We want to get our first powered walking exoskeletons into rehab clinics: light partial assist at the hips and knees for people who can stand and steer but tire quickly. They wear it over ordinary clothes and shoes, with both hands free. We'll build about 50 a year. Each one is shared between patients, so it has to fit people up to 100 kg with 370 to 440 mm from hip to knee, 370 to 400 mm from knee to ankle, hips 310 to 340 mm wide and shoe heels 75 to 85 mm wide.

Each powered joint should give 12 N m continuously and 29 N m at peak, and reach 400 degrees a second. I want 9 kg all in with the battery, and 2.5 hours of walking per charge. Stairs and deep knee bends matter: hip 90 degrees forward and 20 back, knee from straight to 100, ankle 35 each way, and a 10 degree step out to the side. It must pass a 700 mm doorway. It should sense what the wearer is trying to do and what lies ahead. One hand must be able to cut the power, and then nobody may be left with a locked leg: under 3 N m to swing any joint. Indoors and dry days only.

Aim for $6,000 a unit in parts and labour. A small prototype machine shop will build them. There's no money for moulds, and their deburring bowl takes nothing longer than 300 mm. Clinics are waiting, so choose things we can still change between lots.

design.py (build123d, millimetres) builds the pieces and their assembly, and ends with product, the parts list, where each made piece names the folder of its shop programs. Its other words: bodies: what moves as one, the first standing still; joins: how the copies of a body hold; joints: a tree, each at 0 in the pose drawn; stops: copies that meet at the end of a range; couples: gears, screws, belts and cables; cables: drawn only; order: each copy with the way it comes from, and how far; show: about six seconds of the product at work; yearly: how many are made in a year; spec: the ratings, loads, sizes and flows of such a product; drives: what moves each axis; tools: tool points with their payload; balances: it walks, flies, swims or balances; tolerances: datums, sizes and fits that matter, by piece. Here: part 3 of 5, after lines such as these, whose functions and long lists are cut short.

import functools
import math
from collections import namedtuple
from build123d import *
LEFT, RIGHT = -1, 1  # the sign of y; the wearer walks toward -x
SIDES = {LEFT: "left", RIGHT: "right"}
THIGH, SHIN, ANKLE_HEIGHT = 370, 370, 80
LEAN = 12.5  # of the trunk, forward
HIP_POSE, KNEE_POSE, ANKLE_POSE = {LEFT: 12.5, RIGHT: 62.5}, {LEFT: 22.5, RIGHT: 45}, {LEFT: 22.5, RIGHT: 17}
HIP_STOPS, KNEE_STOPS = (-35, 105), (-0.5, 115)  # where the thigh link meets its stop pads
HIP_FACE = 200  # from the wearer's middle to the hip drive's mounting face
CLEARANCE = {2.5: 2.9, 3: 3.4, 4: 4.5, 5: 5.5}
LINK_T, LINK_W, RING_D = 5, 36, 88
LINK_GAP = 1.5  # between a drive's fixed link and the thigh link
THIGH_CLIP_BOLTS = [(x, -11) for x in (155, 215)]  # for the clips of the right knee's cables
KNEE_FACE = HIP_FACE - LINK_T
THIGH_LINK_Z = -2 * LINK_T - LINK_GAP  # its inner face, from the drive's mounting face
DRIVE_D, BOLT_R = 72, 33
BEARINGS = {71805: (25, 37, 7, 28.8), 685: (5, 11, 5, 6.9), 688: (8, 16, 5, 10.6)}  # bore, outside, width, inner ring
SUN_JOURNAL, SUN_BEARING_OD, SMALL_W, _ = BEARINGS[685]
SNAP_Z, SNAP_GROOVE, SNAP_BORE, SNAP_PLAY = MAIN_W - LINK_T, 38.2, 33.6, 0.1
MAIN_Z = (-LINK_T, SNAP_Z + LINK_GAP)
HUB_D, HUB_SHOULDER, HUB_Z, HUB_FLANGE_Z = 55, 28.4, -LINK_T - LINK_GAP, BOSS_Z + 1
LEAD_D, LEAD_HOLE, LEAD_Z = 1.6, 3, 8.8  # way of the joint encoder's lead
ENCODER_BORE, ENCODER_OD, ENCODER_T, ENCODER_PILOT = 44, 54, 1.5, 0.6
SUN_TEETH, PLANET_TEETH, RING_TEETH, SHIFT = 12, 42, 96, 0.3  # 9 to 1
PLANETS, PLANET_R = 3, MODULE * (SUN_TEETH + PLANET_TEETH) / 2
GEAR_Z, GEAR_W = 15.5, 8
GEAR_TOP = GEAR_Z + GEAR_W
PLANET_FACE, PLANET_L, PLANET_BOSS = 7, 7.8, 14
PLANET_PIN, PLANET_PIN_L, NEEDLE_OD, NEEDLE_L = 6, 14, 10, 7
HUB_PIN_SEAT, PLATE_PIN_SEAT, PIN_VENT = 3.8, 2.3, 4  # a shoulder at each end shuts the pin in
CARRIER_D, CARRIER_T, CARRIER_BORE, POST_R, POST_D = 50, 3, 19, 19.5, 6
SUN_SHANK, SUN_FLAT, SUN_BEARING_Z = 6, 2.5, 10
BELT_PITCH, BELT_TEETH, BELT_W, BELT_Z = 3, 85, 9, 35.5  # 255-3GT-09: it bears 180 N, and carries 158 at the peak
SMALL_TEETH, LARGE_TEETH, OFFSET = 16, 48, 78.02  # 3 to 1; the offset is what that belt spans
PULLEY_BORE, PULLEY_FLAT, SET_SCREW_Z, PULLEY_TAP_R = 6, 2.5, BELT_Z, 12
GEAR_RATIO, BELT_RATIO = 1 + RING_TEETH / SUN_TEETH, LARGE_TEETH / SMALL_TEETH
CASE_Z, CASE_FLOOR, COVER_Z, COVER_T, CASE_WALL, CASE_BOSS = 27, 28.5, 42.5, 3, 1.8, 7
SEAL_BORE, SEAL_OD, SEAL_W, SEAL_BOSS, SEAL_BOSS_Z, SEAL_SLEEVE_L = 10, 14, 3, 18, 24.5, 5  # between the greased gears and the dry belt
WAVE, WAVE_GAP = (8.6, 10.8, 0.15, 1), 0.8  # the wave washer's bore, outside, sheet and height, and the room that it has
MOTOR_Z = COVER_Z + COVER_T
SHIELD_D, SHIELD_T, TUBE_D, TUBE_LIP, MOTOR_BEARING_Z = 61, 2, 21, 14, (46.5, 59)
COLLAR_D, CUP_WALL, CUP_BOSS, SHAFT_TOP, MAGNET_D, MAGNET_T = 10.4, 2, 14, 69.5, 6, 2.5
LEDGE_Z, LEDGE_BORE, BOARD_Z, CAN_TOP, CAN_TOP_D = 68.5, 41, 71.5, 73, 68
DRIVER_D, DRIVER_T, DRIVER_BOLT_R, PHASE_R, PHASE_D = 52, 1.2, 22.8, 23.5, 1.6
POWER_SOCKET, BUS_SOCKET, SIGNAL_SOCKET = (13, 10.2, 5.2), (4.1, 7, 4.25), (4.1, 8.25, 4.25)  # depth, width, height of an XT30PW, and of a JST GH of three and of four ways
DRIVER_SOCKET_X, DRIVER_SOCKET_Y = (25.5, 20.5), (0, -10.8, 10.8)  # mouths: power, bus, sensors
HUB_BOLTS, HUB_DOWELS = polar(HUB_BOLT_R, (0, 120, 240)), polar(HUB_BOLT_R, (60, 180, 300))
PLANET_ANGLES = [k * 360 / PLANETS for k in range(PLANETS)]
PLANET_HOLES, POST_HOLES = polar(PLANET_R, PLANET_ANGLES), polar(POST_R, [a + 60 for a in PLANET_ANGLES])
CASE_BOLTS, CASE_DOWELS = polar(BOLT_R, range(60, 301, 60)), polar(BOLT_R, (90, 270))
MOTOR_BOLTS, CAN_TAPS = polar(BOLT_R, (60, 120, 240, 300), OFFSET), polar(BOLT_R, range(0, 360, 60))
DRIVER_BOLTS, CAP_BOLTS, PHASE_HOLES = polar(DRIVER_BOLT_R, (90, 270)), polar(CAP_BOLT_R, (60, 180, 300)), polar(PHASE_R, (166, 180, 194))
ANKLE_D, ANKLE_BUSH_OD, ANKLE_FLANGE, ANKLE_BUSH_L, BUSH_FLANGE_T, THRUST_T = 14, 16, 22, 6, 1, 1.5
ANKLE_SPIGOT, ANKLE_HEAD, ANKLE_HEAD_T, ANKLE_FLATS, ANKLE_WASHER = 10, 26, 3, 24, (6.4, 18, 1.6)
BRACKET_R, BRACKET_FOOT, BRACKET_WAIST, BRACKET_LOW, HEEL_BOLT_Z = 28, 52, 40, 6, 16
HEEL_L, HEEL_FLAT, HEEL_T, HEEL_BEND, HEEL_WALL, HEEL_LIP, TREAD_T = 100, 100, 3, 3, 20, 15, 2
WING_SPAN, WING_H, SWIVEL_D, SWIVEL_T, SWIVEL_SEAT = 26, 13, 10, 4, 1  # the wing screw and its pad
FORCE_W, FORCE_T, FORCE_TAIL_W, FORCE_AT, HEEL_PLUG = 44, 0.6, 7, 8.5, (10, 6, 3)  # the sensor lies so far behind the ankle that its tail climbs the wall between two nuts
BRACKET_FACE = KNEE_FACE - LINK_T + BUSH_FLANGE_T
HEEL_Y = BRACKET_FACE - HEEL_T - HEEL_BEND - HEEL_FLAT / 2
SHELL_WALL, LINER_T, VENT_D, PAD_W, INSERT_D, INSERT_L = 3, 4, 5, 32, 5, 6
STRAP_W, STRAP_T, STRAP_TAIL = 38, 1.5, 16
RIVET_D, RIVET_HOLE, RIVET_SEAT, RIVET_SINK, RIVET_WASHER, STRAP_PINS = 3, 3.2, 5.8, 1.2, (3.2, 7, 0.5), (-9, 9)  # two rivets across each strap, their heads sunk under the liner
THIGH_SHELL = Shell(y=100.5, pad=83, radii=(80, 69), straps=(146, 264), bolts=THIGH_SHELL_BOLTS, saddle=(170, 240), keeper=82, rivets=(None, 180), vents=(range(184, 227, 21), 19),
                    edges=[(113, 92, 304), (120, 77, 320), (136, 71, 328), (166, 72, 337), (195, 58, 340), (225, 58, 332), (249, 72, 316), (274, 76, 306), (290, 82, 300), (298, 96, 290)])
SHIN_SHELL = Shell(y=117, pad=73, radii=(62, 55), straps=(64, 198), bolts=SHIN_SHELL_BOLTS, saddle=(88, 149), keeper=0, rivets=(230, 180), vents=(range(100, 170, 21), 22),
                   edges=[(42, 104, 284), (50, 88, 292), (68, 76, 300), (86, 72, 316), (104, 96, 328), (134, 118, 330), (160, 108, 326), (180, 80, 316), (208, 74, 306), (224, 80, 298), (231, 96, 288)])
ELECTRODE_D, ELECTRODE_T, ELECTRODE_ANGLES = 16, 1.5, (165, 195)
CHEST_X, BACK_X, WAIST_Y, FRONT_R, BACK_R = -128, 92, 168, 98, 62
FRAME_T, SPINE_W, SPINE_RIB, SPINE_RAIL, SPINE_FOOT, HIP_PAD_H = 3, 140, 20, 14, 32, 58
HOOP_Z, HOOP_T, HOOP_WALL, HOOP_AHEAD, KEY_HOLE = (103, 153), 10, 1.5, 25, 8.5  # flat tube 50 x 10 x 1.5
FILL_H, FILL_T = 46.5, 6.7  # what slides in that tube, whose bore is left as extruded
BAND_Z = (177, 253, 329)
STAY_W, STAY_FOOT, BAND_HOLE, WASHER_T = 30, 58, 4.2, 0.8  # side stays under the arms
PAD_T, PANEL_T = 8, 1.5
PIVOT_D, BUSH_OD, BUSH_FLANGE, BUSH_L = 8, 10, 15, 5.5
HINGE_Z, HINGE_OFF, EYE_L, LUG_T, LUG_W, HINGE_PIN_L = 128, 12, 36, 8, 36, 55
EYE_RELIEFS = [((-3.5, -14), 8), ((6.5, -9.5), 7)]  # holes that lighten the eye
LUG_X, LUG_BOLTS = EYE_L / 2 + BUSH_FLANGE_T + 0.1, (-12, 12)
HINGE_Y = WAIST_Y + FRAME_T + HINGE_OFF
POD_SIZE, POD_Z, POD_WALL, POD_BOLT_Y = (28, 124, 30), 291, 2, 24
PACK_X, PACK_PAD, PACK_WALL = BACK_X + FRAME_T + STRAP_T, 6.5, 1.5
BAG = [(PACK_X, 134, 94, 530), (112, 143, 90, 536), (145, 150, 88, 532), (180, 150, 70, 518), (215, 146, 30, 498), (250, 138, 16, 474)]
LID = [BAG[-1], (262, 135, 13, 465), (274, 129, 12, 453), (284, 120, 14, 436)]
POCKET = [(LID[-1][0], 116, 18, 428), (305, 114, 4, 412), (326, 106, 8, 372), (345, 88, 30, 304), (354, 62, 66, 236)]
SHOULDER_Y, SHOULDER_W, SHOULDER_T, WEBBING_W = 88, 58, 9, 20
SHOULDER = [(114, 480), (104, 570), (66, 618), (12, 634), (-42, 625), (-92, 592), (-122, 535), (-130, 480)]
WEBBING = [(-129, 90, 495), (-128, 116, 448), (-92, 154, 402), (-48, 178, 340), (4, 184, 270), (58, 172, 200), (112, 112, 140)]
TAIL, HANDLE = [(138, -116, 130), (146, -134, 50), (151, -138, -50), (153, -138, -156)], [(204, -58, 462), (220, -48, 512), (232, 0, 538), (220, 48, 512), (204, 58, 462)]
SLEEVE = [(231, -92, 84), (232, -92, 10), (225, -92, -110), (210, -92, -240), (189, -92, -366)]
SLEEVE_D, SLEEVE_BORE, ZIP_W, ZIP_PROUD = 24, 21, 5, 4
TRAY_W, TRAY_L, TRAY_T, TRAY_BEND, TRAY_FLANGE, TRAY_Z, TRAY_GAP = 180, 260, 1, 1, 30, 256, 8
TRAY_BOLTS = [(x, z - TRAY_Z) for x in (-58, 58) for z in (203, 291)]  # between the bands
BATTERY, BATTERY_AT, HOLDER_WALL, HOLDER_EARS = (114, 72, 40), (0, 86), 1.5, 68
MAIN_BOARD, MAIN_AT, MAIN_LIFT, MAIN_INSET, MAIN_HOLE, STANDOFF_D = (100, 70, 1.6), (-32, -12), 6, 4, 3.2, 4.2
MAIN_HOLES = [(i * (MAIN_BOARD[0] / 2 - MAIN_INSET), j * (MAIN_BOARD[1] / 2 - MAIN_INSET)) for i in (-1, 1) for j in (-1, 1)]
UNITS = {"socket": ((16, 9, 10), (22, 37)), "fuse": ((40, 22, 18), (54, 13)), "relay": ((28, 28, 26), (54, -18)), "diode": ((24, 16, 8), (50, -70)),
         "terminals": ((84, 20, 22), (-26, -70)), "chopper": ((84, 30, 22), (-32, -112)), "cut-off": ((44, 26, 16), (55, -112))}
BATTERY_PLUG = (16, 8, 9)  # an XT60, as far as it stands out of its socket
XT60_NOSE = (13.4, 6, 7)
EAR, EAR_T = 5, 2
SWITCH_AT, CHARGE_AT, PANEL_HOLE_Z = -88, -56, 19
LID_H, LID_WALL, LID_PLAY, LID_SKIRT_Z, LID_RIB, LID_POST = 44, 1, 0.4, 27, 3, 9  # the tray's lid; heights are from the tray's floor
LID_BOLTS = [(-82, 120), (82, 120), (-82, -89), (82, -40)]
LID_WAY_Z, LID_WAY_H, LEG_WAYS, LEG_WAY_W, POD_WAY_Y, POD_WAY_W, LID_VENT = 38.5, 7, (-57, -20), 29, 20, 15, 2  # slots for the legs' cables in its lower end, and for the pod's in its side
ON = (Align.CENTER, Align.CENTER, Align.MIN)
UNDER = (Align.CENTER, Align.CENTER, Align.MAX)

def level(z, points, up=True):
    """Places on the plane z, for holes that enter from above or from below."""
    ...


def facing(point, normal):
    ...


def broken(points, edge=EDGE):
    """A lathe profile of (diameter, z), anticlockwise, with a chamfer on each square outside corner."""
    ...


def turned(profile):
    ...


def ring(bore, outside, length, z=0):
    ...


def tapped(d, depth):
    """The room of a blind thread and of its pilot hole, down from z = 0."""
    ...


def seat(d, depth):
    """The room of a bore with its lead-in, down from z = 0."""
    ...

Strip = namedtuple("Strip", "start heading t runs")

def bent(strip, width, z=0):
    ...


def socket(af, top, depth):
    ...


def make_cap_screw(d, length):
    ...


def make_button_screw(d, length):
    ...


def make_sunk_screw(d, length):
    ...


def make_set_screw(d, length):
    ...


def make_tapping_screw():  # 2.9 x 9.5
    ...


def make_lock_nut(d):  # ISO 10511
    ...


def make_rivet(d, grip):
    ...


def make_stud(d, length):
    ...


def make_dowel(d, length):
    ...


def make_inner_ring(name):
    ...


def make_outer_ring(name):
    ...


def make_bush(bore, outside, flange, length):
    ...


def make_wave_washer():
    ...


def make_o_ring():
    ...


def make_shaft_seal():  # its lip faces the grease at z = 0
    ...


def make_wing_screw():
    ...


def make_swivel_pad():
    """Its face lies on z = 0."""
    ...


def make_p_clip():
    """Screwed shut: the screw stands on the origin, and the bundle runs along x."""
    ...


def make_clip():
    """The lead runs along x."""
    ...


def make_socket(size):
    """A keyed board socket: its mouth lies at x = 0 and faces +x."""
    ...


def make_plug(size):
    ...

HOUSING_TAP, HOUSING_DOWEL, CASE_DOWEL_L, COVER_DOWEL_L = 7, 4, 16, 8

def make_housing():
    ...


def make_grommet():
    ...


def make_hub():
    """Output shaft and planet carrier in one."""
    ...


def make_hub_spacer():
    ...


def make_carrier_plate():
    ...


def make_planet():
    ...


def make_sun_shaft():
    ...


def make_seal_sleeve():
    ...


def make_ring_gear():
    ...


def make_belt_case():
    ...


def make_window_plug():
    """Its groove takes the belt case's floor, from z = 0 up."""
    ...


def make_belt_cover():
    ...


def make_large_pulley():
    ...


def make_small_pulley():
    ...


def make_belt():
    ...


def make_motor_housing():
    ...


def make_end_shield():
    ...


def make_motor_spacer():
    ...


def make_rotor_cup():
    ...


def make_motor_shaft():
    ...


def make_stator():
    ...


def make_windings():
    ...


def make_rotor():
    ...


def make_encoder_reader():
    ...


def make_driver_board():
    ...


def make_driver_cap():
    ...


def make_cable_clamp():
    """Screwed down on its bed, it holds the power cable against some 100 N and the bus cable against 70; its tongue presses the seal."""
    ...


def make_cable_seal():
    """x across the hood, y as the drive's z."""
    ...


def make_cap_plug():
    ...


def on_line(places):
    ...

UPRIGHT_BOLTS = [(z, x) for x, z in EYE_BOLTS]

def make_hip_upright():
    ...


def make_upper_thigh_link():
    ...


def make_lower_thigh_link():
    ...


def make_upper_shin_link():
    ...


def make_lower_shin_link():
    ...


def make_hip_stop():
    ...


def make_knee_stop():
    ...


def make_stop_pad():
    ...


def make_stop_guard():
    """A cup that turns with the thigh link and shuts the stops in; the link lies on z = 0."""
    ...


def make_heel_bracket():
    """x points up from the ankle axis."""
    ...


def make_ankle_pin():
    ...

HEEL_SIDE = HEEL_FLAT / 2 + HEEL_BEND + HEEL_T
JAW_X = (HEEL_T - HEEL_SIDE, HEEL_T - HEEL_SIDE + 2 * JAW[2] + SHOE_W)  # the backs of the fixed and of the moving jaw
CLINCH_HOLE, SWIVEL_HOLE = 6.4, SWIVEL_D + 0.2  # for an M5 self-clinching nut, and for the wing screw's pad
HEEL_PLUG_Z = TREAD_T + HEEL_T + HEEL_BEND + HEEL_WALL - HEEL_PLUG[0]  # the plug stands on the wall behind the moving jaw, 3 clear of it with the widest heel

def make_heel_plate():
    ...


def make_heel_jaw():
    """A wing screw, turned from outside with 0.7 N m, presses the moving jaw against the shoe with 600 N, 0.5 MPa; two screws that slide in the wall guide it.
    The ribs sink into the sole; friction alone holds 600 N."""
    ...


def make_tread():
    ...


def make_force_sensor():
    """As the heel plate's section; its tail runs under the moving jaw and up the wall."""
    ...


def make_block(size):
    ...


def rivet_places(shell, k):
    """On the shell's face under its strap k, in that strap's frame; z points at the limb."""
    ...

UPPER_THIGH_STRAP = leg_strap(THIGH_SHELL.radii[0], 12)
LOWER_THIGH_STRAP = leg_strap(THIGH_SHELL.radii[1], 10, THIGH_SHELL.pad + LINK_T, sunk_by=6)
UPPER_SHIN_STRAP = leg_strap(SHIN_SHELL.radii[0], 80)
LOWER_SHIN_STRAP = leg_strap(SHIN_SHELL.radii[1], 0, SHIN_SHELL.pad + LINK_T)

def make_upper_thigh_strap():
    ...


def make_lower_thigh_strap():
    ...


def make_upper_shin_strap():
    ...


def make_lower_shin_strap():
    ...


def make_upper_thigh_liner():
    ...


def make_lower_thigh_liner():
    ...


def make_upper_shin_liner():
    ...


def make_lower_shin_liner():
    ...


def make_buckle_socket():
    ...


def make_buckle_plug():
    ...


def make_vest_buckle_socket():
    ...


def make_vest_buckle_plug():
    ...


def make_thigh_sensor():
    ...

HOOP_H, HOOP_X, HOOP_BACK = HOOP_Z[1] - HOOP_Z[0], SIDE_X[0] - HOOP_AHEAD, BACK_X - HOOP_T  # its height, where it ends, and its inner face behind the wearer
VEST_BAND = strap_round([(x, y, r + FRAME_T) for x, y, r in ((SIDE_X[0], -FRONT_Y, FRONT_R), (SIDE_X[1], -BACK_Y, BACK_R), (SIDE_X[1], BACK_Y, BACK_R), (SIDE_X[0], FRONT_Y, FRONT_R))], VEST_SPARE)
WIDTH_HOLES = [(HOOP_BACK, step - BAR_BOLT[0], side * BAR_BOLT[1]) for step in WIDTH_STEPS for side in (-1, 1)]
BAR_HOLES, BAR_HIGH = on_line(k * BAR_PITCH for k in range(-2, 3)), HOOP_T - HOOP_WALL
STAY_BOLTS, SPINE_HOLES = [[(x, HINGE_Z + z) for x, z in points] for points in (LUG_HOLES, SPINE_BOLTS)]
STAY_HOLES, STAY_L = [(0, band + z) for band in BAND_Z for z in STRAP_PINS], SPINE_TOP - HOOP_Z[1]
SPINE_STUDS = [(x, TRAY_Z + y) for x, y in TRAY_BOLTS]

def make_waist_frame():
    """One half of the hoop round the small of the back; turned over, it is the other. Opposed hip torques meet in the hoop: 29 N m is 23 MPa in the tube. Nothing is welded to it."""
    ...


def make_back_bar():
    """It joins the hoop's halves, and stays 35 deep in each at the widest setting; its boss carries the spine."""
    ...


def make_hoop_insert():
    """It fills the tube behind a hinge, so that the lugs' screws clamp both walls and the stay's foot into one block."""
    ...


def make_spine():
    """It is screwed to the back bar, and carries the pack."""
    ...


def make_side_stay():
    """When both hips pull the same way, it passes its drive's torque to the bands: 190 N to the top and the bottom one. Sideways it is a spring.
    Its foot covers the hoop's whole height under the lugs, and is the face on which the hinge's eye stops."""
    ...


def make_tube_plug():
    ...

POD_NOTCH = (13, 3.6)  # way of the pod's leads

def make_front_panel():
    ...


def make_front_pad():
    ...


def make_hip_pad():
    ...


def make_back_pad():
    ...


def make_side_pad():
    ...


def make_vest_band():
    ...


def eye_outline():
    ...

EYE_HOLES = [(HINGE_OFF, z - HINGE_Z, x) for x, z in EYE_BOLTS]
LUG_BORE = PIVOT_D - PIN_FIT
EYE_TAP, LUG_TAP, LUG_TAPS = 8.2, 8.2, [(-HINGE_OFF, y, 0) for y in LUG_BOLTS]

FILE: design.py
def make_hinge_eye():
    with BuildPart() as eye:
        extrude(eye_outline(), amount=EYE_L / 2, both=True)
        with Locations(*level(EYE_L / 2, [(0, 0)]), *level(-EYE_L / 2, [(0, 0)], up=False)):
            add(seat(BUSH_OD, EYE_L / 2), mode=Mode.SUBTRACT)
        with Locations(*[facing(p, (1, 0, 0)) for p in EYE_HOLES]):
            add(tapped(4, EYE_TAP), mode=Mode.SUBTRACT)
        for point, d in EYE_RELIEFS:
            with Locations(point):
                Hole(d / 2, EYE_L)
    return eye.part


def lug_outline():
    with BuildSketch() as outline:
        Polygon((-HINGE_OFF, -LUG_W / 2), (2, -LUG_W / 2), (10, -6), (10, 6), (2, LUG_W / 2), (-HINGE_OFF, LUG_W / 2), align=None)
        fillet(outline.vertices().filter_by_position(Axis.X, 0, HINGE_OFF), 5)
    return outline.sketch


def make_hinge_lug():
    with BuildPart() as lug:
        extrude(lug_outline(), amount=LUG_T / 2, both=True)
        with Locations(*level(LUG_T / 2, [(0, 0)]), *level(-LUG_T / 2, [(0, 0)], up=False)):
            add(seat(LUG_BORE, LUG_T / 2), mode=Mode.SUBTRACT)
        with Locations(*[facing(p, (-1, 0, 0)) for p in LUG_TAPS]):
            add(tapped(4, LUG_TAP), mode=Mode.SUBTRACT)
    return lug.part


# The sensor pod: z forward from the front panel, x toward the wearer's left, y up.
POD_DEEP, POD_W, POD_H = POD_SIZE
LASER, LASER_X, SONAR_D, SONAR_X, STOP_HOLE, STOP_Z = (30, 16, 12), 0, 16, 43, 16.2, 15.5
KEYPAD, KEYPAD_Z, KEYS, KEY_D, GAUGE = (104, 15, 1), 18.5, (-42, 28, 44), 11, (-12, -4, 4, 12)  # on the pod's top: start and standby, less and more assist, and four lamps for the charge
KEYPAD_TAIL, KEYPAD_TAIL_Z, BUZZER, BUZZER_Z, SOUND_HOLE = (20, 1, 6), 12, (12, 7.5), 8, 3


def make_sensor_pod():
    with BuildPart() as pod:
        with BuildSketch():
            RectangleRounded(POD_W, POD_H, 5)
        extrude(amount=POD_DEEP)
        fillet(pod.edges().group_by(Axis.Z)[-1], 1.8)
        with BuildSketch():
            RectangleRounded(POD_W - 2 * POD_WALL, POD_H - 2 * POD_WALL, 3)
            with Locations(*on_line((-POD_BOLT_Y, POD_BOLT_Y))):
                Circle(4, mode=Mode.SUBTRACT)
        extrude(amount=POD_DEEP - POD_WALL, mode=Mode.SUBTRACT)
        with Locations(*on_line((-POD_BOLT_Y, POD_BOLT_Y))):
            Hole(1.2, 10)
        with Locations((SONAR_X, 0, POD_DEEP)):
            Hole(SONAR_D / 2 + 0.2, POD_WALL)
        with BuildSketch(Plane.XY.offset(POD_DEEP)):
            SlotOverall(LASER[0] - 5, LASER[1] - 5)
        extrude(amount=-POD_WALL, mode=Mode.SUBTRACT)
        with Locations(facing((-POD_W / 2, 0, STOP_Z), (1, 0, 0))):
            Hole(STOP_HOLE / 2, POD_WALL)
        with Locations(facing((POD_W / 2, 0, BUZZER_Z), (1, 0, 0))):
            Hole(SOUND_HOLE / 2, POD_WALL)
        with Locations((0, POD_H / 2, KEYPAD_TAIL_Z)):
            Box(KEYPAD_TAIL[0] + 1, 2 * POD_WALL, KEYPAD_TAIL[1] + 0.6, mode=Mode.SUBTRACT)
        with Locations((-POD_W / 2, 0)):
            Box(4 * POD_WALL, *POD_NOTCH, align=ON, mode=Mode.SUBTRACT)
    return pod.part


def make_keypad():
    """x as the pod's, y toward the wearer; its tail goes down through the pod's top."""
    with BuildPart() as keypad:
        add(make_block(KEYPAD))
        with Locations(*level(KEYPAD[2], on_line(KEYS))):
            Cylinder(KEY_D / 2, 0.6, align=ON)
        with Locations(*level(KEYPAD[2], on_line(GAUGE))):
            Box(5, 6, 0.3, align=ON)
        with Locations((0, KEYPAD_Z - KEYPAD_TAIL_Z)):
            Box(*KEYPAD_TAIL, align=UNDER)
    return keypad.part


def make_buzzer():
    """Its mouth lies on z = 0."""
    d, height = BUZZER
    return turned([(2, 0), (d, 0), (d, height), (0, height), (0, 2), (2, 2)])


def make_laser_sensor():
    with BuildPart() as sensor:
        Box(*LASER, align=UNDER)
        with Locations(*on_line((-6.5, 6.5))):
            Cylinder(4.5, POD_WALL, align=ON)
    return sensor.part


def make_sonar():
    with BuildPart() as sensor:
        Box(SONAR_D + 6, SONAR_D + 4, 10, align=UNDER)
        Cylinder(SONAR_D / 2, POD_WALL + 1, align=ON)
    return sensor.part


def make_stop_button():  # 16 mm panel hole; the collar seats on z = 0
    return turned([(0, -28), (15, -28), (15, -9.5), (16, -9.5), (16, 0), (20, 0), (20, 5), (13, 5), (13, 11), (24, 12), (24, 18), (19, 21), (0, 22)])


def make_stop_nut():
    return turned(ring(16, 20, 4))


# ================================================================ daypack
def pack_section(row, grow=0):
    x, half, low, high = row
    points = []
    for k in range(28):
        across, up = [math.copysign(abs(f(k * math.tau / 28)) ** 0.62, f(k * math.tau / 28)) for f in (math.cos, math.sin)]
        points.append((x, (half + grow) * across * (0.92 - 0.08 * up), (low + high) / 2 + ((high - low) / 2 + grow) * up))
    return Wire([Edge.make_spline([Vector(p) for p in points], periodic=True, parameters=list(range(29)))])


def cushion(rows, grow=0, start=0, end=0):
    """A soft body through the rows, with its two ends moved along x."""
    rows = [(rows[0][0] + start, *rows[0][1:]), *rows[1:-1], (rows[-1][0] + end, *rows[-1][1:])]
    return Solid.make_loft([pack_section(row, grow) for row in rows])


def zip_bead(row):
    return Solid.extrude(Face(pack_section((row[0] - ZIP_W / 2, *row[1:]), ZIP_PROUD)), (ZIP_W, 0, 0))


def ribbon(points, width, t, normal):
    """A strap along the points; normal gives the way its face looks at each place."""
    path, sections = Edge.make_spline([Vector(p) for p in points]), []
    for k in range(17):
        here, way = path.position_at(k / 16), path.tangent_at(k / 16)
        with BuildSketch(Plane(here, x_dir=way.cross(normal(here, way)), z_dir=way)) as section:
            RectangleRounded(width, t, 0.4 * t)
        sections.append(section.sketch.wire())
    return Solid.make_loft(sections)


def sleeve_path():
    return Edge.make_spline([Vector(p) for p in SLEEVE])


POD_ENTRY, FLOOR_ENTRY, ENTRY_D = (128, 137, 291), (140, 20, 89), 16  # where the pod's and the right leg's leads enter the pack
POD_WAY, POD_ENTRY_D, CUFF_T, CUFF_L = (0.4, -1, 0), 14, 0.9, 20  # a cuff in each entry is drawn tight round its cables
CHARGE_ENTRY, CHARGE_WAY = (BACK_X + FRAME_T + TRAY_GAP + PANEL_HOLE_Z, 133, TRAY_Z + CHARGE_AT), (-0.3, 1, -0.1)  # a capped port for the charger's plug


def make_backpack():
    flat = lambda here, way: way.cross(Vector(0, 1, 0))
    with BuildPart() as bag:
        add(cushion(BAG))
        add(zip_bead(BAG[3]))
        add(ribbon(HANDLE, 44, 8, lambda here, way: way.cross(Vector(1, 0, 0))))
        for side in SIDES:
            add(ribbon([(x, side * SHOULDER_Y, z) for x, z in SHOULDER], SHOULDER_W, SHOULDER_T, flat))
            add(ribbon([(x, side * y, z) for x, y, z in WEBBING], WEBBING_W, 2, lambda here, way: Vector(here.X / 120 ** 2, here.Y / WAIST_Y ** 2, 0)))
        add(ribbon(TAIL, 12, 2, lambda here, way: Vector(1, -0.6, 0)))  # the strap's loose tail
        add(cushion(BAG, -PACK_WALL, PACK_PAD, 0.5), mode=Mode.SUBTRACT)
        with Locations(*[facing((BACK_X, y, z), (1, 0, 0)) for y, z in SPINE_STUDS]):
            Hole(4.2, 2 * PACK_PAD)
        with Locations(facing(CHARGE_ENTRY, CHARGE_WAY), FLOOR_ENTRY):
            Hole(ENTRY_D / 2, 20)
        with Locations(facing(POD_ENTRY, POD_WAY)):
            Hole(POD_ENTRY_D / 2, 20)
        with Locations(facing(SLEEVE[1], Vector(SLEEVE[0]) - Vector(SLEEVE[1]))):
            Hole(SLEEVE_D / 2, 70)
    return bag.part


def make_pack_front():
    """The front compartment, which zips onto the bag."""
    with BuildPart() as front:
        add(cushion(LID))
        add(zip_bead(LID[1]))
        add(cushion(LID, -PACK_WALL - 1, -0.5, -PACK_WALL), mode=Mode.SUBTRACT)
    return front.part


def make_pack_pocket():
    with BuildPart() as pocket:
        add(cushion(POCKET))
        add(zip_bead(POCKET[1]))
        add(cushion(POCKET, -6, -0.5, -PACK_WALL), mode=Mode.SUBTRACT)
    return pocket.part


def make_zip_pull():
    with BuildPart() as pull:
        with BuildSketch():
            with Locations((0, -14)):
                SlotOverall(36, 10, rotation=90)
            with Locations((0, -42)):
                Circle(13)
                Circle(8, mode=Mode.SUBTRACT)
        extrude(amount=3)
    return pull.part


def make_cuff(d):
    return turned(ring(d - 2 * CUFF_T, d, CUFF_L, -CUFF_L / 2))


def make_port_cap():
    return turned([(ENTRY_D - 2, -5), (ENTRY_D, -5), (ENTRY_D, 2), (ENTRY_D + 8, 2), (ENTRY_D + 8, 3), (ENTRY_D + 4, 4), (0, 4), (0, 2.5), (ENTRY_D - 2, 2.5)])


def make_sleeve():
    with BuildPart() as sleeve:
        with BuildSketch(Plane(SLEEVE[0], z_dir=sleeve_path().tangent_at(0))):
            Circle(SLEEVE_D / 2)
            Circle(SLEEVE_BORE / 2, mode=Mode.SUBTRACT)
        sweep(path=sleeve_path())
    return sleeve.part


# ================================================================ electronics tray: its section has x across the wearer and y backward; z runs down
TRAY_SIDE = TRAY_W / 2 + TRAY_BEND + TRAY_T
TRAY = Strip((-TRAY_SIDE, TRAY_T + TRAY_BEND + TRAY_FLANGE), -90, TRAY_T, [(TRAY_FLANGE, 90, TRAY_BEND), (TRAY_W, 90, TRAY_BEND), (TRAY_FLANGE, 0, 0)])
TRAY_FLOOR = Plane((0, 0, 0), x_dir=(1, 0, 0), z_dir=(0, 1, 0))
UNIT_BOLTS = [(x + side * (size[0] / 2 + EAR), y) for size, (x, y) in UNITS.values() for side in (-1, 1)]
HOLDER_BOLTS = [(side * HOLDER_EARS, BATTERY_AT[1]) for side in (-1, 1)]
MAIN_BOLTS = [(MAIN_AT[0] + x, MAIN_AT[1] + y) for x, y in MAIN_HOLES]
TRAY_HOLES = {3: UNIT_BOLTS + HOLDER_BOLTS, STANDOFF_D: MAIN_BOLTS + LID_BOLTS}  # for self-clinching studs and stand-offs
ROCKER, CHARGE_HOLE, TRAY_CORNER = (12.9, 19.2), 8.2, 8  # cut-outs of a 21 x 15 rocker switch and of an M8 socket


def tray_openings():
    with BuildSketch() as openings:
        with Locations(BATTERY_AT):  # the battery shuts it
            RectangleRounded(90, 56, 8)
        with Locations(*TRAY_BOLTS):
            Circle(CLEARANCE[4] / 2)
    return openings.sketch


def make_tray():
    with BuildPart() as tray:
        add(bent(TRAY, TRAY_L))
        fillet(tray.edges().filter_by(Axis.X).group_by(Axis.Y)[-1], TRAY_CORNER)
        with BuildSketch(TRAY_FLOOR):
            add(tray_openings())
            for d, points in TRAY_HOLES.items():
                with Locations(*points):
                    Circle(d / 2)
        extrude(amount=TRAY_T, mode=Mode.SUBTRACT)
        with Locations((TRAY_SIDE, PANEL_HOLE_Z, -SWITCH_AT)):
            Box(2 * TRAY_T, *ROCKER, mode=Mode.SUBTRACT)
        with Locations(facing((TRAY_SIDE, PANEL_HOLE_Z, -CHARGE_AT), (1, 0, 0))):
            Hole(CHARGE_HOLE / 2, TRAY_T)
    return tray.part

LID_W, LID_L = 2 * (TRAY_SIDE + LID_PLAY), TRAY_L + 2 * LID_PLAY  # inside


def make_tray_lid():
    """It shuts in battery, board, terminals and chopper; the main switch and the charge socket stay outside it. Its cable slots open downward and sideways."""
    with BuildPart() as lid:
        with Locations((0, 0, -TRAY_T)):
            Box(LID_W + 2 * LID_WALL, LID_L + 2 * LID_WALL, TRAY_T + LID_H + LID_WALL, align=ON)
            fillet(lid.edges().filter_by(Axis.Z) + lid.edges().group_by(Axis.Z)[-1], LID_WALL)
            Box(LID_W, LID_L, TRAY_T + LID_H, align=ON, mode=Mode.SUBTRACT)
            Box(2 * LID_W, LID_L, TRAY_T + LID_SKIRT_Z, align=ON, mode=Mode.SUBTRACT)  # here the tray's flanges are the walls
        with Locations((0, 0, LID_H + LID_WALL)):
            with GridLocations(0, TRAY_L / 5, 1, 4):
                Box(TRAY_W - 4 * LID_POST, LID_WALL, LID_RIB, align=ON)
        with Locations(*level(MAIN_LIFT, LID_BOLTS)):
            Cylinder(LID_POST / 2, LID_H - MAIN_LIFT, align=ON)
        with Locations(*level(LID_H + LID_WALL, LID_BOLTS)):
            CounterBoreHole(CLEARANCE[3] / 2, LID_POST / 2 - LID_WALL, LID_H + LID_WALL - MAIN_LIFT - EAR_T, LID_H)
        with BuildSketch(Plane.XZ.offset(LID_L / 2)):
            with Locations(*[(x, LID_WAY_Z) for x in LEG_WAYS]):
                SlotOverall(LEG_WAY_W, LID_WAY_H)
            with Locations((UNITS["chopper"][1][0], LID_SKIRT_Z / 2)):  # air for the chopper
                with GridLocations(4 * LID_VENT, 0, 10, 1):
                    SlotOverall(LID_SKIRT_Z - 10, LID_VENT, rotation=90)
        extrude(amount=LID_WALL, mode=Mode.SUBTRACT)
        with BuildSketch(Plane.YZ):  # it leaves at both sides
            with Locations((BATTERY_AT[1], LID_WAY_Z)):
                with GridLocations(3 * LID_VENT, 0, 8, 1):
                    SlotOverall(LID_WAY_H, LID_VENT, rotation=90)
        extrude(amount=LID_W, both=True, mode=Mode.SUBTRACT)
        with BuildSketch(Plane.YZ.offset(LID_W / 2)):
            with Locations((POD_WAY_Y, LID_WAY_Z)):
                SlotOverall(POD_WAY_W, LID_WAY_H)
        extrude(amount=LID_WALL, mode=Mode.SUBTRACT)
    return lid.part


def make_battery():
    with BuildPart() as battery:
        Box(*BATTERY, align=ON)
        fillet(battery.edges().filter_by(Axis.Y), 8)
    return battery.part


def make_battery_holder():
    length, width, height = [v + 0.6 for v in BATTERY]
    with BuildPart() as holder:
        with BuildSketch():
            RectangleRounded(length + 2 * HOLDER_WALL, width + 2 * HOLDER_WALL, 2)
        extrude(amount=height + HOLDER_WALL)
        with BuildSketch():
            SlotCenterToCenter(2 * HOLDER_EARS, 14)
        extrude(amount=2 * EAR_T)
        Box(length, width, height - 0.5, align=ON, mode=Mode.SUBTRACT)
        with Locations((0, 0, height / 2)):  # windows for the air and the leads
            Box(length - 24, width - 24, 2 * height, mode=Mode.SUBTRACT)
            Box(length - 24, 2 * width, height - 16, mode=Mode.SUBTRACT)
        with Locations(*on_line((-HOLDER_EARS, HOLDER_EARS))):
            Hole(CLEARANCE[3] / 2)
    return holder.part


def make_unit(name):
    size = UNITS[name][0]
    with BuildPart() as unit:
        Box(*size, align=ON)
        fillet(unit.edges().filter_by(Axis.Z), 2)
        with BuildSketch():
            SlotCenterToCenter(size[0] + 2 * EAR, 9)
        extrude(amount=EAR_T)
        with Locations(*on_line((-size[0] / 2 - EAR, size[0] / 2 + EAR))):
            Hole(CLEARANCE[3] / 2)
    return unit.part


def battery_nose(play):
    with BuildPart() as nose:
        with BuildSketch():
            Rectangle(XT60_NOSE[0] + play, XT60_NOSE[1] + play)
            chamfer(vertices().group_by(Axis.X)[0], 1.8)  # the key
        extrude(amount=-XT60_NOSE[2])
    return nose.part


def make_battery_socket():
    with BuildPart() as body:
        add(make_unit("socket"))
        with Locations((0, 0, UNITS["socket"][0][2])):
            add(battery_nose(0.1), mode=Mode.SUBTRACT)
    return body.part


def make_battery_plug():
    with BuildPart() as plug:
        add(make_block(BATTERY_PLUG))
        add(battery_nose(0))
    return plug.part


def make_main_board():
    with BuildPart() as board:
        with BuildSketch():
            RectangleRounded(*MAIN_BOARD[:2], 3)
            with Locations(*MAIN_HOLES):
                Circle(MAIN_HOLE / 2, mode=Mode.SUBTRACT)
        extrude(amount=MAIN_BOARD[2])
    return board.part


def make_rocker_switch():
    with BuildPart() as switch:
        Box(21, 15, 2, align=ON)
        Box(19, 12.7, 11, align=UNDER)
        Box(7.8, 4.8, 17.1, align=UNDER)
        with BuildSketch(Plane.XZ):
            Polygon((-8.3, 2), (8.3, 2), (8.3, 5.1), (-8.3, 3), align=None)
        extrude(amount=5, both=True)
    return switch.part


def make_charge_socket():
    return turned([(0, -13), (6.5, -13), (6.5, -8), (8, -8), (8, 0), (10, 0), (10, 2), (5.7, 2), (5.7, -7), (0, -7)])


def make_socket_nut():  # ISO 4035 M8 x 1
    with BuildPart() as nut:
        add(socket(13, 4, 4))
        Hole(4)
    return nut.part


# ================================================================ where everything stands
def down(swing, length=1):
    """Along a limb that has swung so far forward."""
    return Vector(0, 0, -length).rotate(Axis.Y, swing)


THIGH_SWING = {s: HIP_POSE[s] - LEAN for s in SIDES}
SHIN_SWING = {s: THIGH_SWING[s] - KNEE_POSE[s] for s in SIDES}
HIP = Vector(0, 0, ANKLE_HEIGHT - down(THIGH_SWING[LEFT], THIGH).Z - down(SHIN_SWING[LEFT], SHIN).Z)
KNEE = {s: HIP + down(THIGH_SWING[s], THIGH) for s in SIDES}
ANKLE = {s: KNEE[s] + down(SHIN_SWING[s], SHIN) for s in SIDES}
TRUNK = Pos(HIP) * Rot(0, -LEAN, 0)


def beside(joint, swing, side, y):
    """On a joint's axis, y out from the middle: x points down the limb, z outward."""
    return Plane(joint + Vector(0, side * y, 0), x_dir=down(swing), z_dir=(0, side, 0)).location


def on_limb(joint, swing, side, shell, d=None):
    """On a shell's axis; with d, the place of a strap or liner, turned over for the right leg."""
    place = Pos(joint) * Rot(0, swing, 0) * Pos(0, side * shell.y, 0)
    return place if d is None else place * Pos(0, 0, -d) * Rot(90 + 90 * side, 0, 0)


OVER = Rot(180, 0, 0)
Drive = namedtuple("Drive", "name side case output sun planets motor rotor stop fixed driven")


def drive_at(side, joint):
    """The case of a hip drive is fixed to the upright and that of a knee drive to the shin; each output turns the thigh."""
    hip = joint == "hip"
    case = beside(HIP, -LEAN, side, HIP_FACE) if hip else beside(KNEE[side], SHIN_SWING[side], side, KNEE_FACE)
    turn = side * (HIP_POSE[side] if hip else 180 + KNEE_POSE[side])
    output = case * Rot(0, 0, turn)
    planets = [output * Rot(0, 0, a) * Pos(PLANET_R, 0, GEAR_Z) * Rot(0, 0, -turn * RING_TEETH / PLANET_TEETH) for a in PLANET_ANGLES]
    shaft = case * Pos(OFFSET, 0)
    return Drive(f"{SIDES[side]} {joint}", side, case, output, case * Rot(0, 0, 180 / SUN_TEETH + GEAR_RATIO * turn), planets, shaft * Rot(0, 0, -side * (120 if hip else 60)),
                 shaft * Rot(0, 0, 180 / SMALL_TEETH), case * Pos(0, 0, -LINK_T) * Rot(0, 0, 180 * hip + side * sum(HIP_STOPS if hip else KNEE_STOPS) / 2) * OVER,
                 f"{SIDES[side]} {'upright' if hip else 'shin'}", f"{SIDES[side]} thigh")


DRIVES = [drive_at(side, joint) for side in SIDES for joint in ("hip", "knee")]
HIPS, KNEES = DRIVES[0::2], DRIVES[1::2]
UPRIGHTS = [d.case * Rot(0, 0, 180) * Pos(0, 0, -LINK_T) for d in HIPS]
UPPER_THIGHS, LOWER_THIGHS = [[d.output * Pos(0, 0, THIGH_LINK_Z) for d in drives] for drives in (HIPS, KNEES)]
UPPER_SHINS = [d.case * Pos(0, 0, -LINK_T) for d in KNEES]
LOWER_SHINS = [beside(ANKLE[s], SHIN_SWING[s] + 180, s, KNEE_FACE - 2 * LINK_T) for s in SIDES]
BRACKETS = [beside(ANKLE[s], SHIN_SWING[s] + ANKLE_POSE[s] + 180, s, BRACKET_FACE) for s in SIDES]
SOLES = [Pos(ANKLE[s]) * Rot(0, SHIN_SWING[s] + ANKLE_POSE[s], 0) * Pos(0, s * HEEL_Y, -ANKLE_HEIGHT) for s in SIDES]
HEELS = [sole * Rot(0, 0, 90 * s) * Rot(90, 0, 0) for s, sole in zip(SIDES, SOLES)]
JAWS = [[place * Plane((x, HEEL_BOLT_Z, 0), x_dir=(0, 0, 1), z_dir=(inward, 0, 0)).location for x, inward in zip(JAW_X, (1, -1))] for place in HEELS]
SWIVELS = [jaws[1] * Pos(0, 0, SWIVEL_SEAT) * OVER for jaws in JAWS]
FORCE_SENSORS = [place * Pos(0, 0, s * FORCE_AT) for s, place in zip(SIDES, HEELS)]
HEEL_PLUGS = [place * Plane((HEEL_SIDE - HEEL_T, HEEL_PLUG_Z + HEEL_PLUG[0] / 2, 0), x_dir=(0, 1, 0), z_dir=(-1, 0, 0)).location for place in FORCE_SENSORS]
GUARDS = [d.output * Pos(0, 0, THIGH_LINK_Z) for d in DRIVES]
CASE_CLIPS = [d.case * Plane((68, -d.side * DRIVE_D / 2, BELT_Z), x_dir=(0, 0, 1), z_dir=(0, -d.side, 0)).location for d in DRIVES]
SHIN_CLIPS = [[*[LOWER_SHINS[k] * Pos(58, 0, LINK_T) * Rot(0, 0, turn) * Pos(0, s * 11) for turn in (0, 180)],
               *[UPPER_SHINS[k] * Pos(x, -s * 11, LINK_T) * Rot(0, 0, 180) for x in (248, 160)]] for k, s in enumerate(SIDES)]
THIGH_CLIPS = [UPPER_THIGHS[1] * Pos(x, y, LINK_T) for x, y in THIGH_CLIP_BOLTS]  # the left knee's cables hang free from their sleeve
THIGH_BANDS = [[on_limb(HIP, THIGH_SWING[s], s, THIGH_SHELL, d) for s in SIDES] for d in THIGH_SHELL.straps]
SHIN_BANDS = [[on_limb(KNEE[s], SHIN_SWING[s], s, SHIN_SHELL, d) for s in SIDES] for d in SHIN_SHELL.straps]
ELECTRODES = [[place * Rot(0, 0, a) * facing((THIGH_SHELL.radii[1] - SHELL_WALL - LINER_T, 0, 0), (-1, 0, 0)) for a in ELECTRODE_ANGLES] for place in THIGH_BANDS[1]]
RIVETS = [[bands[i][k] * place for shell, bands in ((THIGH_SHELL, THIGH_BANDS), (SHIN_SHELL, SHIN_BANDS)) for i in (0, 1) for place in rivet_places(shell, i)] for k in (0, 1)]
VEST_BANDS = [TRUNK * Pos(0, 0, z) for z in BAND_Z]
BUCKLES = [place * strap[1] for strap, places in zip((UPPER_THIGH_STRAP, LOWER_THIGH_STRAP, UPPER_SHIN_STRAP, LOWER_SHIN_STRAP, VEST_BAND), (*THIGH_BANDS, *SHIN_BANDS, VEST_BANDS)) for place in places]
HINGES = [TRUNK * Plane((0, s * HINGE_Y, HINGE_Z), x_dir=(0, s, 0), z_dir=(s, 0, 0)).location for s in SIDES]
HOOPS = [TRUNK * Pos(0, 0, HINGE_Z) * Rot(turn, 0, 0) for turn in (0, 180)]
SPINE = TRUNK * Plane((BACK_X, 0, 0), x_dir=(0, 1, 0), z_dir=(1, 0, 0)).location
STAYS = [TRUNK * Plane((0, s * WAIST_Y, 0), x_dir=(-s, 0, 0), z_dir=(0, s, 0)).location for s in SIDES]
PADS_Z = HOOP_Z[1] + 5 + STAY_L / 2
POD = TRUNK * Plane((CHEST_X - FRAME_T, 0, POD_Z), x_dir=(0, -1, 0), z_dir=(-1, 0, 0)).location
STOP_BUTTON = POD * facing((-POD_W / 2, 0, STOP_Z), (-1, 0, 0))
POD_TOP = POD * Plane((0, POD_H / 2, KEYPAD_Z), x_dir=(1, 0, 0), z_dir=(0, 1, 0)).location
POD_END = POD * facing((POD_W / 2 - POD_WALL, 0, BUZZER_Z), (-1, 0, 0))
TRAY_BASE = TRUNK * Plane((BACK_X + FRAME_T + TRAY_GAP, 0, TRAY_Z), x_dir=(0, 1, 0), z_dir=(1, 0, 0)).location
TRAY_TOP = TRAY_BASE * Pos(0, 0, TRAY_T)
TRAY_PANEL = [TRAY_BASE * Plane((TRAY_SIDE, y, PANEL_HOLE_Z), x_dir=(0, 1, 0), z_dir=(1, 0, 0)).location for y in (SWITCH_AT, CHARGE_AT)]
MAIN = TRAY_TOP * Pos(*MAIN_AT, MAIN_LIFT)
CHARGE_PORT = TRUNK * facing(CHARGE_ENTRY, CHARGE_WAY)
BATTERY_PORT = TRAY_TOP * Pos(*UNITS["socket"][1], UNITS["socket"][0][2])
DRIVER_PORTS = [[d.motor * Pos(DRIVER_SOCKET_X[k > 0], y, BOARD_Z + DRIVER_T) for k, y in enumerate(DRIVER_SOCKET_Y)] for d in DRIVES]
ZIP_PULLS = [TRUNK * Plane((x, side * 0.92 * (half + ZIP_PROUD), (low + high) / 2), x_dir=(-side, 0, 0), z_dir=(0, side, 0)).location * Rot(-2.7, 0, 0)
             for side in SIDES for x, half, low, high in (LID[1], POCKET[1])]

if __name__ == "__main__":
    housing, hub, hub_spacer, carrier_plate, planet, sun_shaft, ring_gear = make_housing(), make_hub(), make_hub_spacer(), make_carrier_plate(), make_planet(), make_sun_shaft(), make_ring_gear()
    belt_case, belt_cover, large_pulley, small_pulley, belt = make_belt_case(), make_belt_cover(), make_large_pulley(), make_small_pulley(), make_belt()
    motor_housing, end_shield, motor_spacer, motor_shaft, rotor_cup = make_motor_housing(), make_end_shield(), make_motor_spacer(), make_motor_shaft(), make_rotor_cup()
    stator, windings, rotor, driver_board, driver_cap, cap_plug = make_stator(), make_windings(), make_rotor(), make_driver_board(), make_driver_cap(), make_cap_plug()
    inner, outer = [{name: make(name) for name in BEARINGS} for make in (make_inner_ring, make_outer_ring)]
    snap_ring, needle_bearing = turned(ring(SNAP_BORE, SNAP_GROOVE, LINK_GAP)), turned(broken(ring(PLANET_PIN + 0.02, NEEDLE_OD, NEEDLE_L)))
    encoder_ring, encoder_reader, magnet = turned(ring(ENCODER_BORE, ENCODER_OD, ENCODER_T)), make_encoder_reader(), turned(broken(ring(0, MAGNET_D, MAGNET_T), 0.15))
    post, tray_spacer, standoff = turned(ring(3.2, POST_D, GEAR_W)), turned(ring(4.3, 8, TRAY_GAP)), turned(ring(3, STANDOFF_D, TRAY_T + MAIN_LIFT))
    insert, electrode = turned(ring(4, INSERT_D, INSERT_L, -INSERT_L)), turned(broken(ring(0, ELECTRODE_D, ELECTRODE_T)))
    hip_stop, knee_stop, stop_pad, stop_guard = make_hip_stop(), make_knee_stop(), make_stop_pad(), make_stop_guard()
    wave_washer, shaft_seal, seal_sleeve, window_plug, o_ring, cable_seal = make_wave_washer(), make_shaft_seal(), make_seal_sleeve(), make_window_plug(), make_o_ring(), make_cable_seal()
    small_washer, clip, p_clip, cable_clamp = turned(ring(*RIVET_WASHER)), make_clip(), make_p_clip(), make_cable_clamp()
    heel_jaw, wing_screw, swivel_pad, heel_plug = make_heel_jaw(), make_wing_screw(), make_swivel_pad(), make_block(HEEL_PLUG)
    hinge_bush, ankle_bush = make_bush(PIVOT_D, BUSH_OD, BUSH_FLANGE, BUSH_L), make_bush(ANKLE_D, ANKLE_BUSH_OD, ANKLE_FLANGE, ANKLE_BUSH_L)
    thrust_washer, ankle_washer = turned(ring(ANKLE_D + 0.2, ANKLE_HEAD, THRUST_T)), turned(ring(*ANKLE_WASHER))
    waist_frame, hoop_insert, hip_pad, side_stay, tube_plug, tray_stud = make_waist_frame(), make_hoop_insert(), make_hip_pad(), make_side_stay(), make_tube_plug(), make_stud(4, 20)
    dowel, cap_screw, button_screw, sunk_screw, set_screw = map(functools.cache, (make_dowel, make_cap_screw, make_button_screw, make_sunk_screw, make_set_screw))
    power_socket, bus_socket, signal_socket = make_socket(POWER_SOCKET), make_socket(BUS_SOCKET), make_socket(SIGNAL_SOCKET)
    power_plug, bus_plug, signal_plug = make_plug(POWER_SOCKET), make_plug(BUS_SOCKET), make_plug(SIGNAL_SOCKET)
    upright, upper_thigh, lower_thigh, upper_shin, lower_shin = make_hip_upright(), make_upper_thigh_link(), make_lower_thigh_link(), make_upper_shin_link(), make_lower_shin_link()
    bracket, ankle_pin, heel_plate, tread, force_sensor = make_heel_bracket(), make_ankle_pin(), make_heel_plate(), make_tread(), make_force_sensor()
    straps = [make_upper_thigh_strap(), make_lower_thigh_strap(), make_upper_shin_strap(), make_lower_shin_strap()]
    liners = [make_upper_thigh_liner(), make_lower_thigh_liner(), make_upper_shin_liner(), make_lower_shin_liner()]
    leg_socket, leg_plug, thigh_sensor, vest_band = make_buckle_socket(), make_buckle_plug(), make_thigh_sensor(), make_vest_band()
    vest_socket, vest_plug = make_vest_buckle_socket(), make_vest_buckle_plug()
    grommet, clinch_nut = make_grommet(), turned([(5, -0.9), (CLINCH_HOLE, -0.9), (CLINCH_HOLE, 0), (8.7, 0), (8.7, 2), (5, 2)])
    eye, lug, lock_nut, zip_pull, tapping_screw = make_hinge_eye(), make_hinge_lug(), make_lock_nut(4), make_zip_pull(), make_tapping_screw()
    side_pad, rivet, washer = make_side_pad(), make_rivet(RIVET_D, SHELL_WALL - RIVET_SINK + STRAP_T + RIVET_WASHER[2]), turned(ring(4.3, 9, WASHER_T))
    unit_stud, holder_stud, stud_nut, sleeve_tie = make_stud(3, 10), make_stud(3, 12), make_lock_nut(3), turned(ring(SLEEVE_D, SLEEVE_D + 3, CUFF_L, -CUFF_L / 2))
    assembly = Compound(children=[
        SPINE * Pos(0, HINGE_Z, -BAR_HIGH) * make_back_bar(),  # Back bar-1
        *[place * waist_frame for place in HOOPS],  # Waist frame
        *[place * facing(p, (-1, 0, 0)) * button_screw(4, 8) for place in HOOPS for p in WIDTH_HOLES[:2]],  # Width screw
        *[place * Pos(0, HINGE_Z, -(HOOP_T + FILL_T) / 2) * hoop_insert for place in STAYS],  # Hoop insert
        SPINE * make_spine(),  # Spine-1
        *[SPINE * Pos(x, y, FRAME_T) * sunk_screw(4, 10) for x, y in SPINE_HOLES],  # Spine screw
        *[place * side_stay for place in STAYS],  # Side stay
        *[place * Plane((HOOP_X, HOOP_T / 2 - WAIST_Y, 0), x_dir=(0, 0, 1), z_dir=(-1, 0, 0)).location * tube_plug for place in HOOPS],  # Tube plug
        *[place * hip_pad for place in HOOPS],  # Hip pad
        SPINE * Pos(0, PADS_Z, -PAD_T) * make_back_pad(),  # Back pad-1
        TRUNK * make_front_panel(),  # Front panel-1
        TRUNK * make_front_pad(),  # Front pad-1
        *[place * vest_band for place in VEST_BANDS],  # Vest band
        *[place * Pos(x, y, FRAME_T + STRAP_T) * washer for place in STAYS for x, y in STAY_HOLES],  # Band washer
        *[place * Pos(x, y, FRAME_T + STRAP_T + WASHER_T) * button_screw(4, 6) for place in STAYS for x, y in STAY_HOLES],  # Band screw
        *[place * Pos(0, PADS_Z, -PAD_T) * side_pad for place in STAYS],  # Side pad
        POD * make_sensor_pod(),  # Sensor pod-1
        *[POD * Pos(x, 0, -PANEL_T) * OVER * tapping_screw for x in (-POD_BOLT_Y, POD_BOLT_Y)],  # Pod screw
        POD * Pos(LASER_X, 0, POD_DEEP - POD_WALL) * make_laser_sensor(),  # Laser sensor-1
        POD * Pos(SONAR_X, 0, POD_DEEP - POD_WALL) * make_sonar(),  # Ultrasonic sensor-1
        STOP_BUTTON * make_stop_button(),  # Stop button-1
        STOP_BUTTON * Pos(0, 0, -POD_WALL) * OVER * make_stop_nut(),  # Stop button nut-1
        POD_TOP * make_keypad(),  # Keypad-1
        POD_END * make_buzzer(),  # Buzzer-1
        TRUNK * make_backpack(),  # Backpack-1
        TRUNK * make_pack_front(),  # Pack front-1
        TRUNK * make_pack_pocket(),  # Pack pocket-1
        *[place * zip_pull for place in ZIP_PULLS],  # Zip pull
        TRUNK * make_sleeve(),  # Cable sleeve-1
        *[TRUNK * facing(sleeve_path() @ f, sleeve_path() % f) * sleeve_tie for f in (0.035, 0.95)],  # Sleeve tie
        TRUNK * Pos(*FLOOR_ENTRY) * make_cuff(ENTRY_D),  # Leg cable cuff-1
        TRUNK * facing(POD_ENTRY, POD_WAY) * make_cuff(POD_ENTRY_D),  # Pod cable cuff-1
        CHARGE_PORT * make_port_cap(),  # Charge port cap-1
        TRAY_BASE * Rot(90, 0, 0) * make_tray(),  # Tray-1
        *[TRAY_BASE * Pos(x, y, -TRAY_GAP) * tray_spacer for x, y in TRAY_BOLTS],  # Tray spacer
        *[SPINE * Pos(x, y) * tray_stud for x, y in SPINE_STUDS],  # Tray stud
        *[TRAY_TOP * Pos(x, y) * lock_nut for x, y in TRAY_BOLTS],  # Tray nut
        TRAY_TOP * Pos(*BATTERY_AT) * make_battery(),  # Battery-1
        TRAY_TOP * Pos(*BATTERY_AT) * make_battery_holder(),  # Battery holder-1
        *[TRAY_BASE * Pos(x, y) * holder_stud for x, y in HOLDER_BOLTS],  # Holder stud
        *[TRAY_TOP * Pos(x, y, 2 * EAR_T) * stud_nut for x, y in HOLDER_BOLTS],  # Holder nut
        TRAY_TOP * Pos(*UNITS["fuse"][1]) * make_unit("fuse"),  # Fuse holder-1
        TRAY_TOP * Pos(*UNITS["relay"][1]) * make_unit("relay"),  # Drive relay-1
        TRAY_TOP * Pos(*UNITS["cut-off"][1]) * make_unit("cut-off"),  # Soft-start switch-1
        TRAY_TOP * Pos(*UNITS["chopper"][1]) * make_unit("chopper"),  # Brake chopper-1
        TRAY_TOP * Pos(*UNITS["terminals"][1]) * make_unit("terminals"),  # Terminal block-1
        TRAY_TOP * Pos(*UNITS["diode"][1]) * make_unit("diode"),  # Charge diode-1
        TRAY_TOP * Pos(*UNITS["socket"][1]) * make_battery_socket(),  # Battery socket-1
        BATTERY_PORT * make_battery_plug(),  # Battery plug-1
        *[TRAY_BASE * Pos(x, y) * unit_stud for x, y in UNIT_BOLTS],  # Unit stud
        *[TRAY_TOP * Pos(x, y, EAR_T) * stud_nut for x, y in UNIT_BOLTS],  # Unit nut
        MAIN * make_main_board(),  # Main board-1
        *[TRAY_BASE * Pos(x, y) * standoff for x, y in MAIN_BOLTS],  # Board stand-off
        *[MAIN * Pos(x, y, MAIN_BOARD[2]) * button_screw(3, 6) for x, y in MAIN_HOLES],  # Main board screw
        TRAY_PANEL[0] * make_rocker_switch(),  # Main switch-1
        TRAY_PANEL[1] * make_charge_socket(),  # Charge socket-1
        TRAY_PANEL[1] * Pos(0, 0, -TRAY_T) * OVER * make_socket_nut(),  # Charge socket nut-1
        TRAY_TOP * make_tray_lid(),  # Tray lid-1
        *[TRAY_BASE * Pos(x, y) * standoff for x, y in LID_BOLTS],  # Lid stand-off
        *[TRAY_TOP * Pos(x, y, MAIN_LIFT + EAR_T) * button_screw(3, 6) for x, y in LID_BOLTS],  # Lid screw
        *[place * eye for place in HINGES],  # Hinge eye
        *[place * Pos(0, 0, i * (LUG_X + LUG_T / 2)) * lug for place in HINGES for i in (-1, 1)],  # Hinge lug
        *[place * Rot(turn, 0, 0) * Pos(0, 0, EYE_L / 2) * hinge_bush for place in HINGES for turn in (0, 180)],  # Hinge bush
        *[place * Pos(0, 0, -HINGE_PIN_L / 2) * dowel(PIVOT_D, HINGE_PIN_L) for place in HINGES],  # Hinge pin
        *[place * Pos(x, y, -HOOP_T) * OVER * button_screw(4, 20) for place in STAYS for x, y in STAY_BOLTS],  # Lug screw
        *[place * upright for place in UPRIGHTS],  # Hip upright
        *[place * Pos(x, y, LINK_T) * button_screw(4, 12) for place in UPRIGHTS for x, y in UPRIGHT_BOLTS],  # Upright screw
        *[d.case * housing for d in DRIVES],  # Bearing housing
        *[d.case * Pos(0, 0, SNAP_Z) * snap_ring for d in DRIVES],  # Snap ring
        *[d.case * Pos(0, 0, z) * outer[71805] for d in DRIVES for z in MAIN_Z],  # Output bearing outer ring
        *[d.output * Pos(0, 0, z) * inner[71805] for d in DRIVES for z in MAIN_Z],  # Output bearing inner ring
        *[d.output * Pos(0, 0, z) * hub_spacer for d in DRIVES for z in (HUB_Z, SNAP_Z)],  # Hub spacer
        *[d.output * hub for d in DRIVES],  # Output hub

        *[d.output * Pos(x, y, THIGH_LINK_Z) * dowel(4, 12) for d in DRIVES for x, y in HUB_DOWELS],  # Hub dowel
        *[d.output * Pos(x, y, THIGH_LINK_Z) * OVER * sunk_screw(4, 12) for d in DRIVES for x, y in HUB_BOLTS],  # Hub screw
        *[d.output * Pos(0, 0, HUB_FLANGE_Z - ENCODER_T) * encoder_ring for d in DRIVES],  # Encoder ring
        *[d.case * encoder_reader for d in DRIVES],  # Encoder reader
        *[d.case * facing((DRIVE_D / 2, 0, LEAD_Z), (1, 0, 0)) * grommet for d in DRIVES],  # Grommet
        *[d.output * Pos(x, y, GEAR_Z - HUB_PIN_SEAT) * dowel(PLANET_PIN, PLANET_PIN_L) for d in DRIVES for x, y in PLANET_HOLES],  # Planet pin
        *[place * Pos(0, 0, (GEAR_W - PLANET_L) / 2) * planet for d in DRIVES for place in d.planets],  # Planet
        *[place * Pos(0, 0, (GEAR_W - NEEDLE_L) / 2) * needle_bearing for d in DRIVES for place in d.planets],  # Needle bearing
        *[d.output * Pos(x, y, GEAR_Z) * post for d in DRIVES for x, y in POST_HOLES],  # Carrier post
        *[d.output * Pos(0, 0, GEAR_TOP) * carrier_plate for d in DRIVES],  # Carrier plate
        *[d.output * Pos(x, y, GEAR_TOP + CARRIER_T) * sunk_screw(3, 14) for d in DRIVES for x, y in POST_HOLES],  # Carrier screw
        *[d.case * Pos(0, 0, GEAR_Z) * ring_gear for d in DRIVES],  # Ring gear
        *[d.case * Pos(x, y, GEAR_Z - HOUSING_DOWEL) * dowel(3, CASE_DOWEL_L) for d in DRIVES for x, y in CASE_DOWELS],  # Case dowel
        *[d.case * Pos(x, y, MOTOR_Z - COVER_DOWEL_L) * dowel(3, COVER_DOWEL_L) for d in DRIVES for x, y in CASE_DOWELS],  # Cover dowel
        *[d.sun * sun_shaft for d in DRIVES],  # Sun shaft
        *[place * Pos(0, 0, z) * outer[685] for d in DRIVES for place, z in ((d.output, SUN_BEARING_Z), (d.case, COVER_Z))],  # Sun bearing outer ring
        *[d.sun * Pos(0, 0, z) * inner[685] for d in DRIVES for z in (SUN_BEARING_Z, COVER_Z)],  # Sun bearing inner ring
        *[d.case * Pos(0, 0, COVER_Z + SMALL_W + (WAVE_GAP - WAVE[3]) / 2) * wave_washer for d in DRIVES],  # Wave washer
        *[d.sun * seal_sleeve for d in DRIVES],  # Seal sleeve
        *[d.case * Pos(0, 0, CASE_FLOOR - SEAL_W) * shaft_seal for d in DRIVES],  # Shaft seal
        *[d.case * Pos(OFFSET, 0, CASE_Z) * window_plug for d in DRIVES],  # Window plug
        *[d.case * belt_case for d in DRIVES],  # Belt case
        *[d.sun * large_pulley for d in DRIVES],  # Large pulley
        *[d.sun * facing((SUN_FLAT + 6, 0, SET_SCREW_Z), (1, 0, 0)) * set_screw(3, 6) for d in DRIVES],  # Sun screw
        *[d.case * belt for d in DRIVES],  # Belt
        *[d.case * belt_cover for d in DRIVES],  # Belt cover
        *[d.case * Pos(x, y, MOTOR_Z) * cap_screw(3, 35) for d in DRIVES for x, y in CASE_BOLTS],  # Case screw
        *[d.motor * motor_housing for d in DRIVES],  # Motor housing
        *[d.motor * stator for d in DRIVES],  # Stator
        *[d.motor * windings for d in DRIVES],  # Windings
        *[d.motor * end_shield for d in DRIVES],  # End shield
        *[d.motor * Pos(0, 0, z) * outer[688] for d in DRIVES for z in MOTOR_BEARING_Z],  # Motor bearing outer ring
        *[d.rotor * Pos(0, 0, z) * inner[688] for d in DRIVES for z in MOTOR_BEARING_Z],  # Motor bearing inner ring
        *[d.rotor * Pos(0, 0, MOTOR_BEARING_Z[0] + SMALL_W) * motor_spacer for d in DRIVES],  # Motor spacer
        *[d.rotor * motor_shaft for d in DRIVES],  # Motor shaft
        *[d.rotor * rotor_cup for d in DRIVES],  # Rotor cup
        *[d.rotor * rotor for d in DRIVES],  # Rotor
        *[d.rotor * Pos(0, 0, SHAFT_TOP - MAGNET_T) * magnet for d in DRIVES],  # Encoder magnet
        *[d.rotor * small_pulley for d in DRIVES],  # Small pulley
        *[d.rotor * facing((PULLEY_FLAT + 3, 0, SET_SCREW_Z), (1, 0, 0)) * set_screw(3, 3) for d in DRIVES],  # Pulley screw
        *[d.case * Pos(x, y, CASE_Z) * OVER * small_washer for d in DRIVES for x, y in MOTOR_BOLTS],  # Motor washer
        *[d.case * Pos(x, y, CASE_Z - 0.5) * OVER * cap_screw(3, 25) for d in DRIVES for x, y in MOTOR_BOLTS],  # Motor screw
        *[d.motor * Pos(0, 0, BOARD_Z) * driver_board for d in DRIVES],  # Driver board
        *[d.motor * Pos(x, y, BOARD_Z + DRIVER_T) * cap_screw(2.5, 4) for d in DRIVES for x, y in DRIVER_BOLTS],  # Driver screw
        *[ports[0] * power_socket for ports in DRIVER_PORTS],  # Power socket
        *[ports[1] * bus_socket for ports in DRIVER_PORTS],  # Bus socket
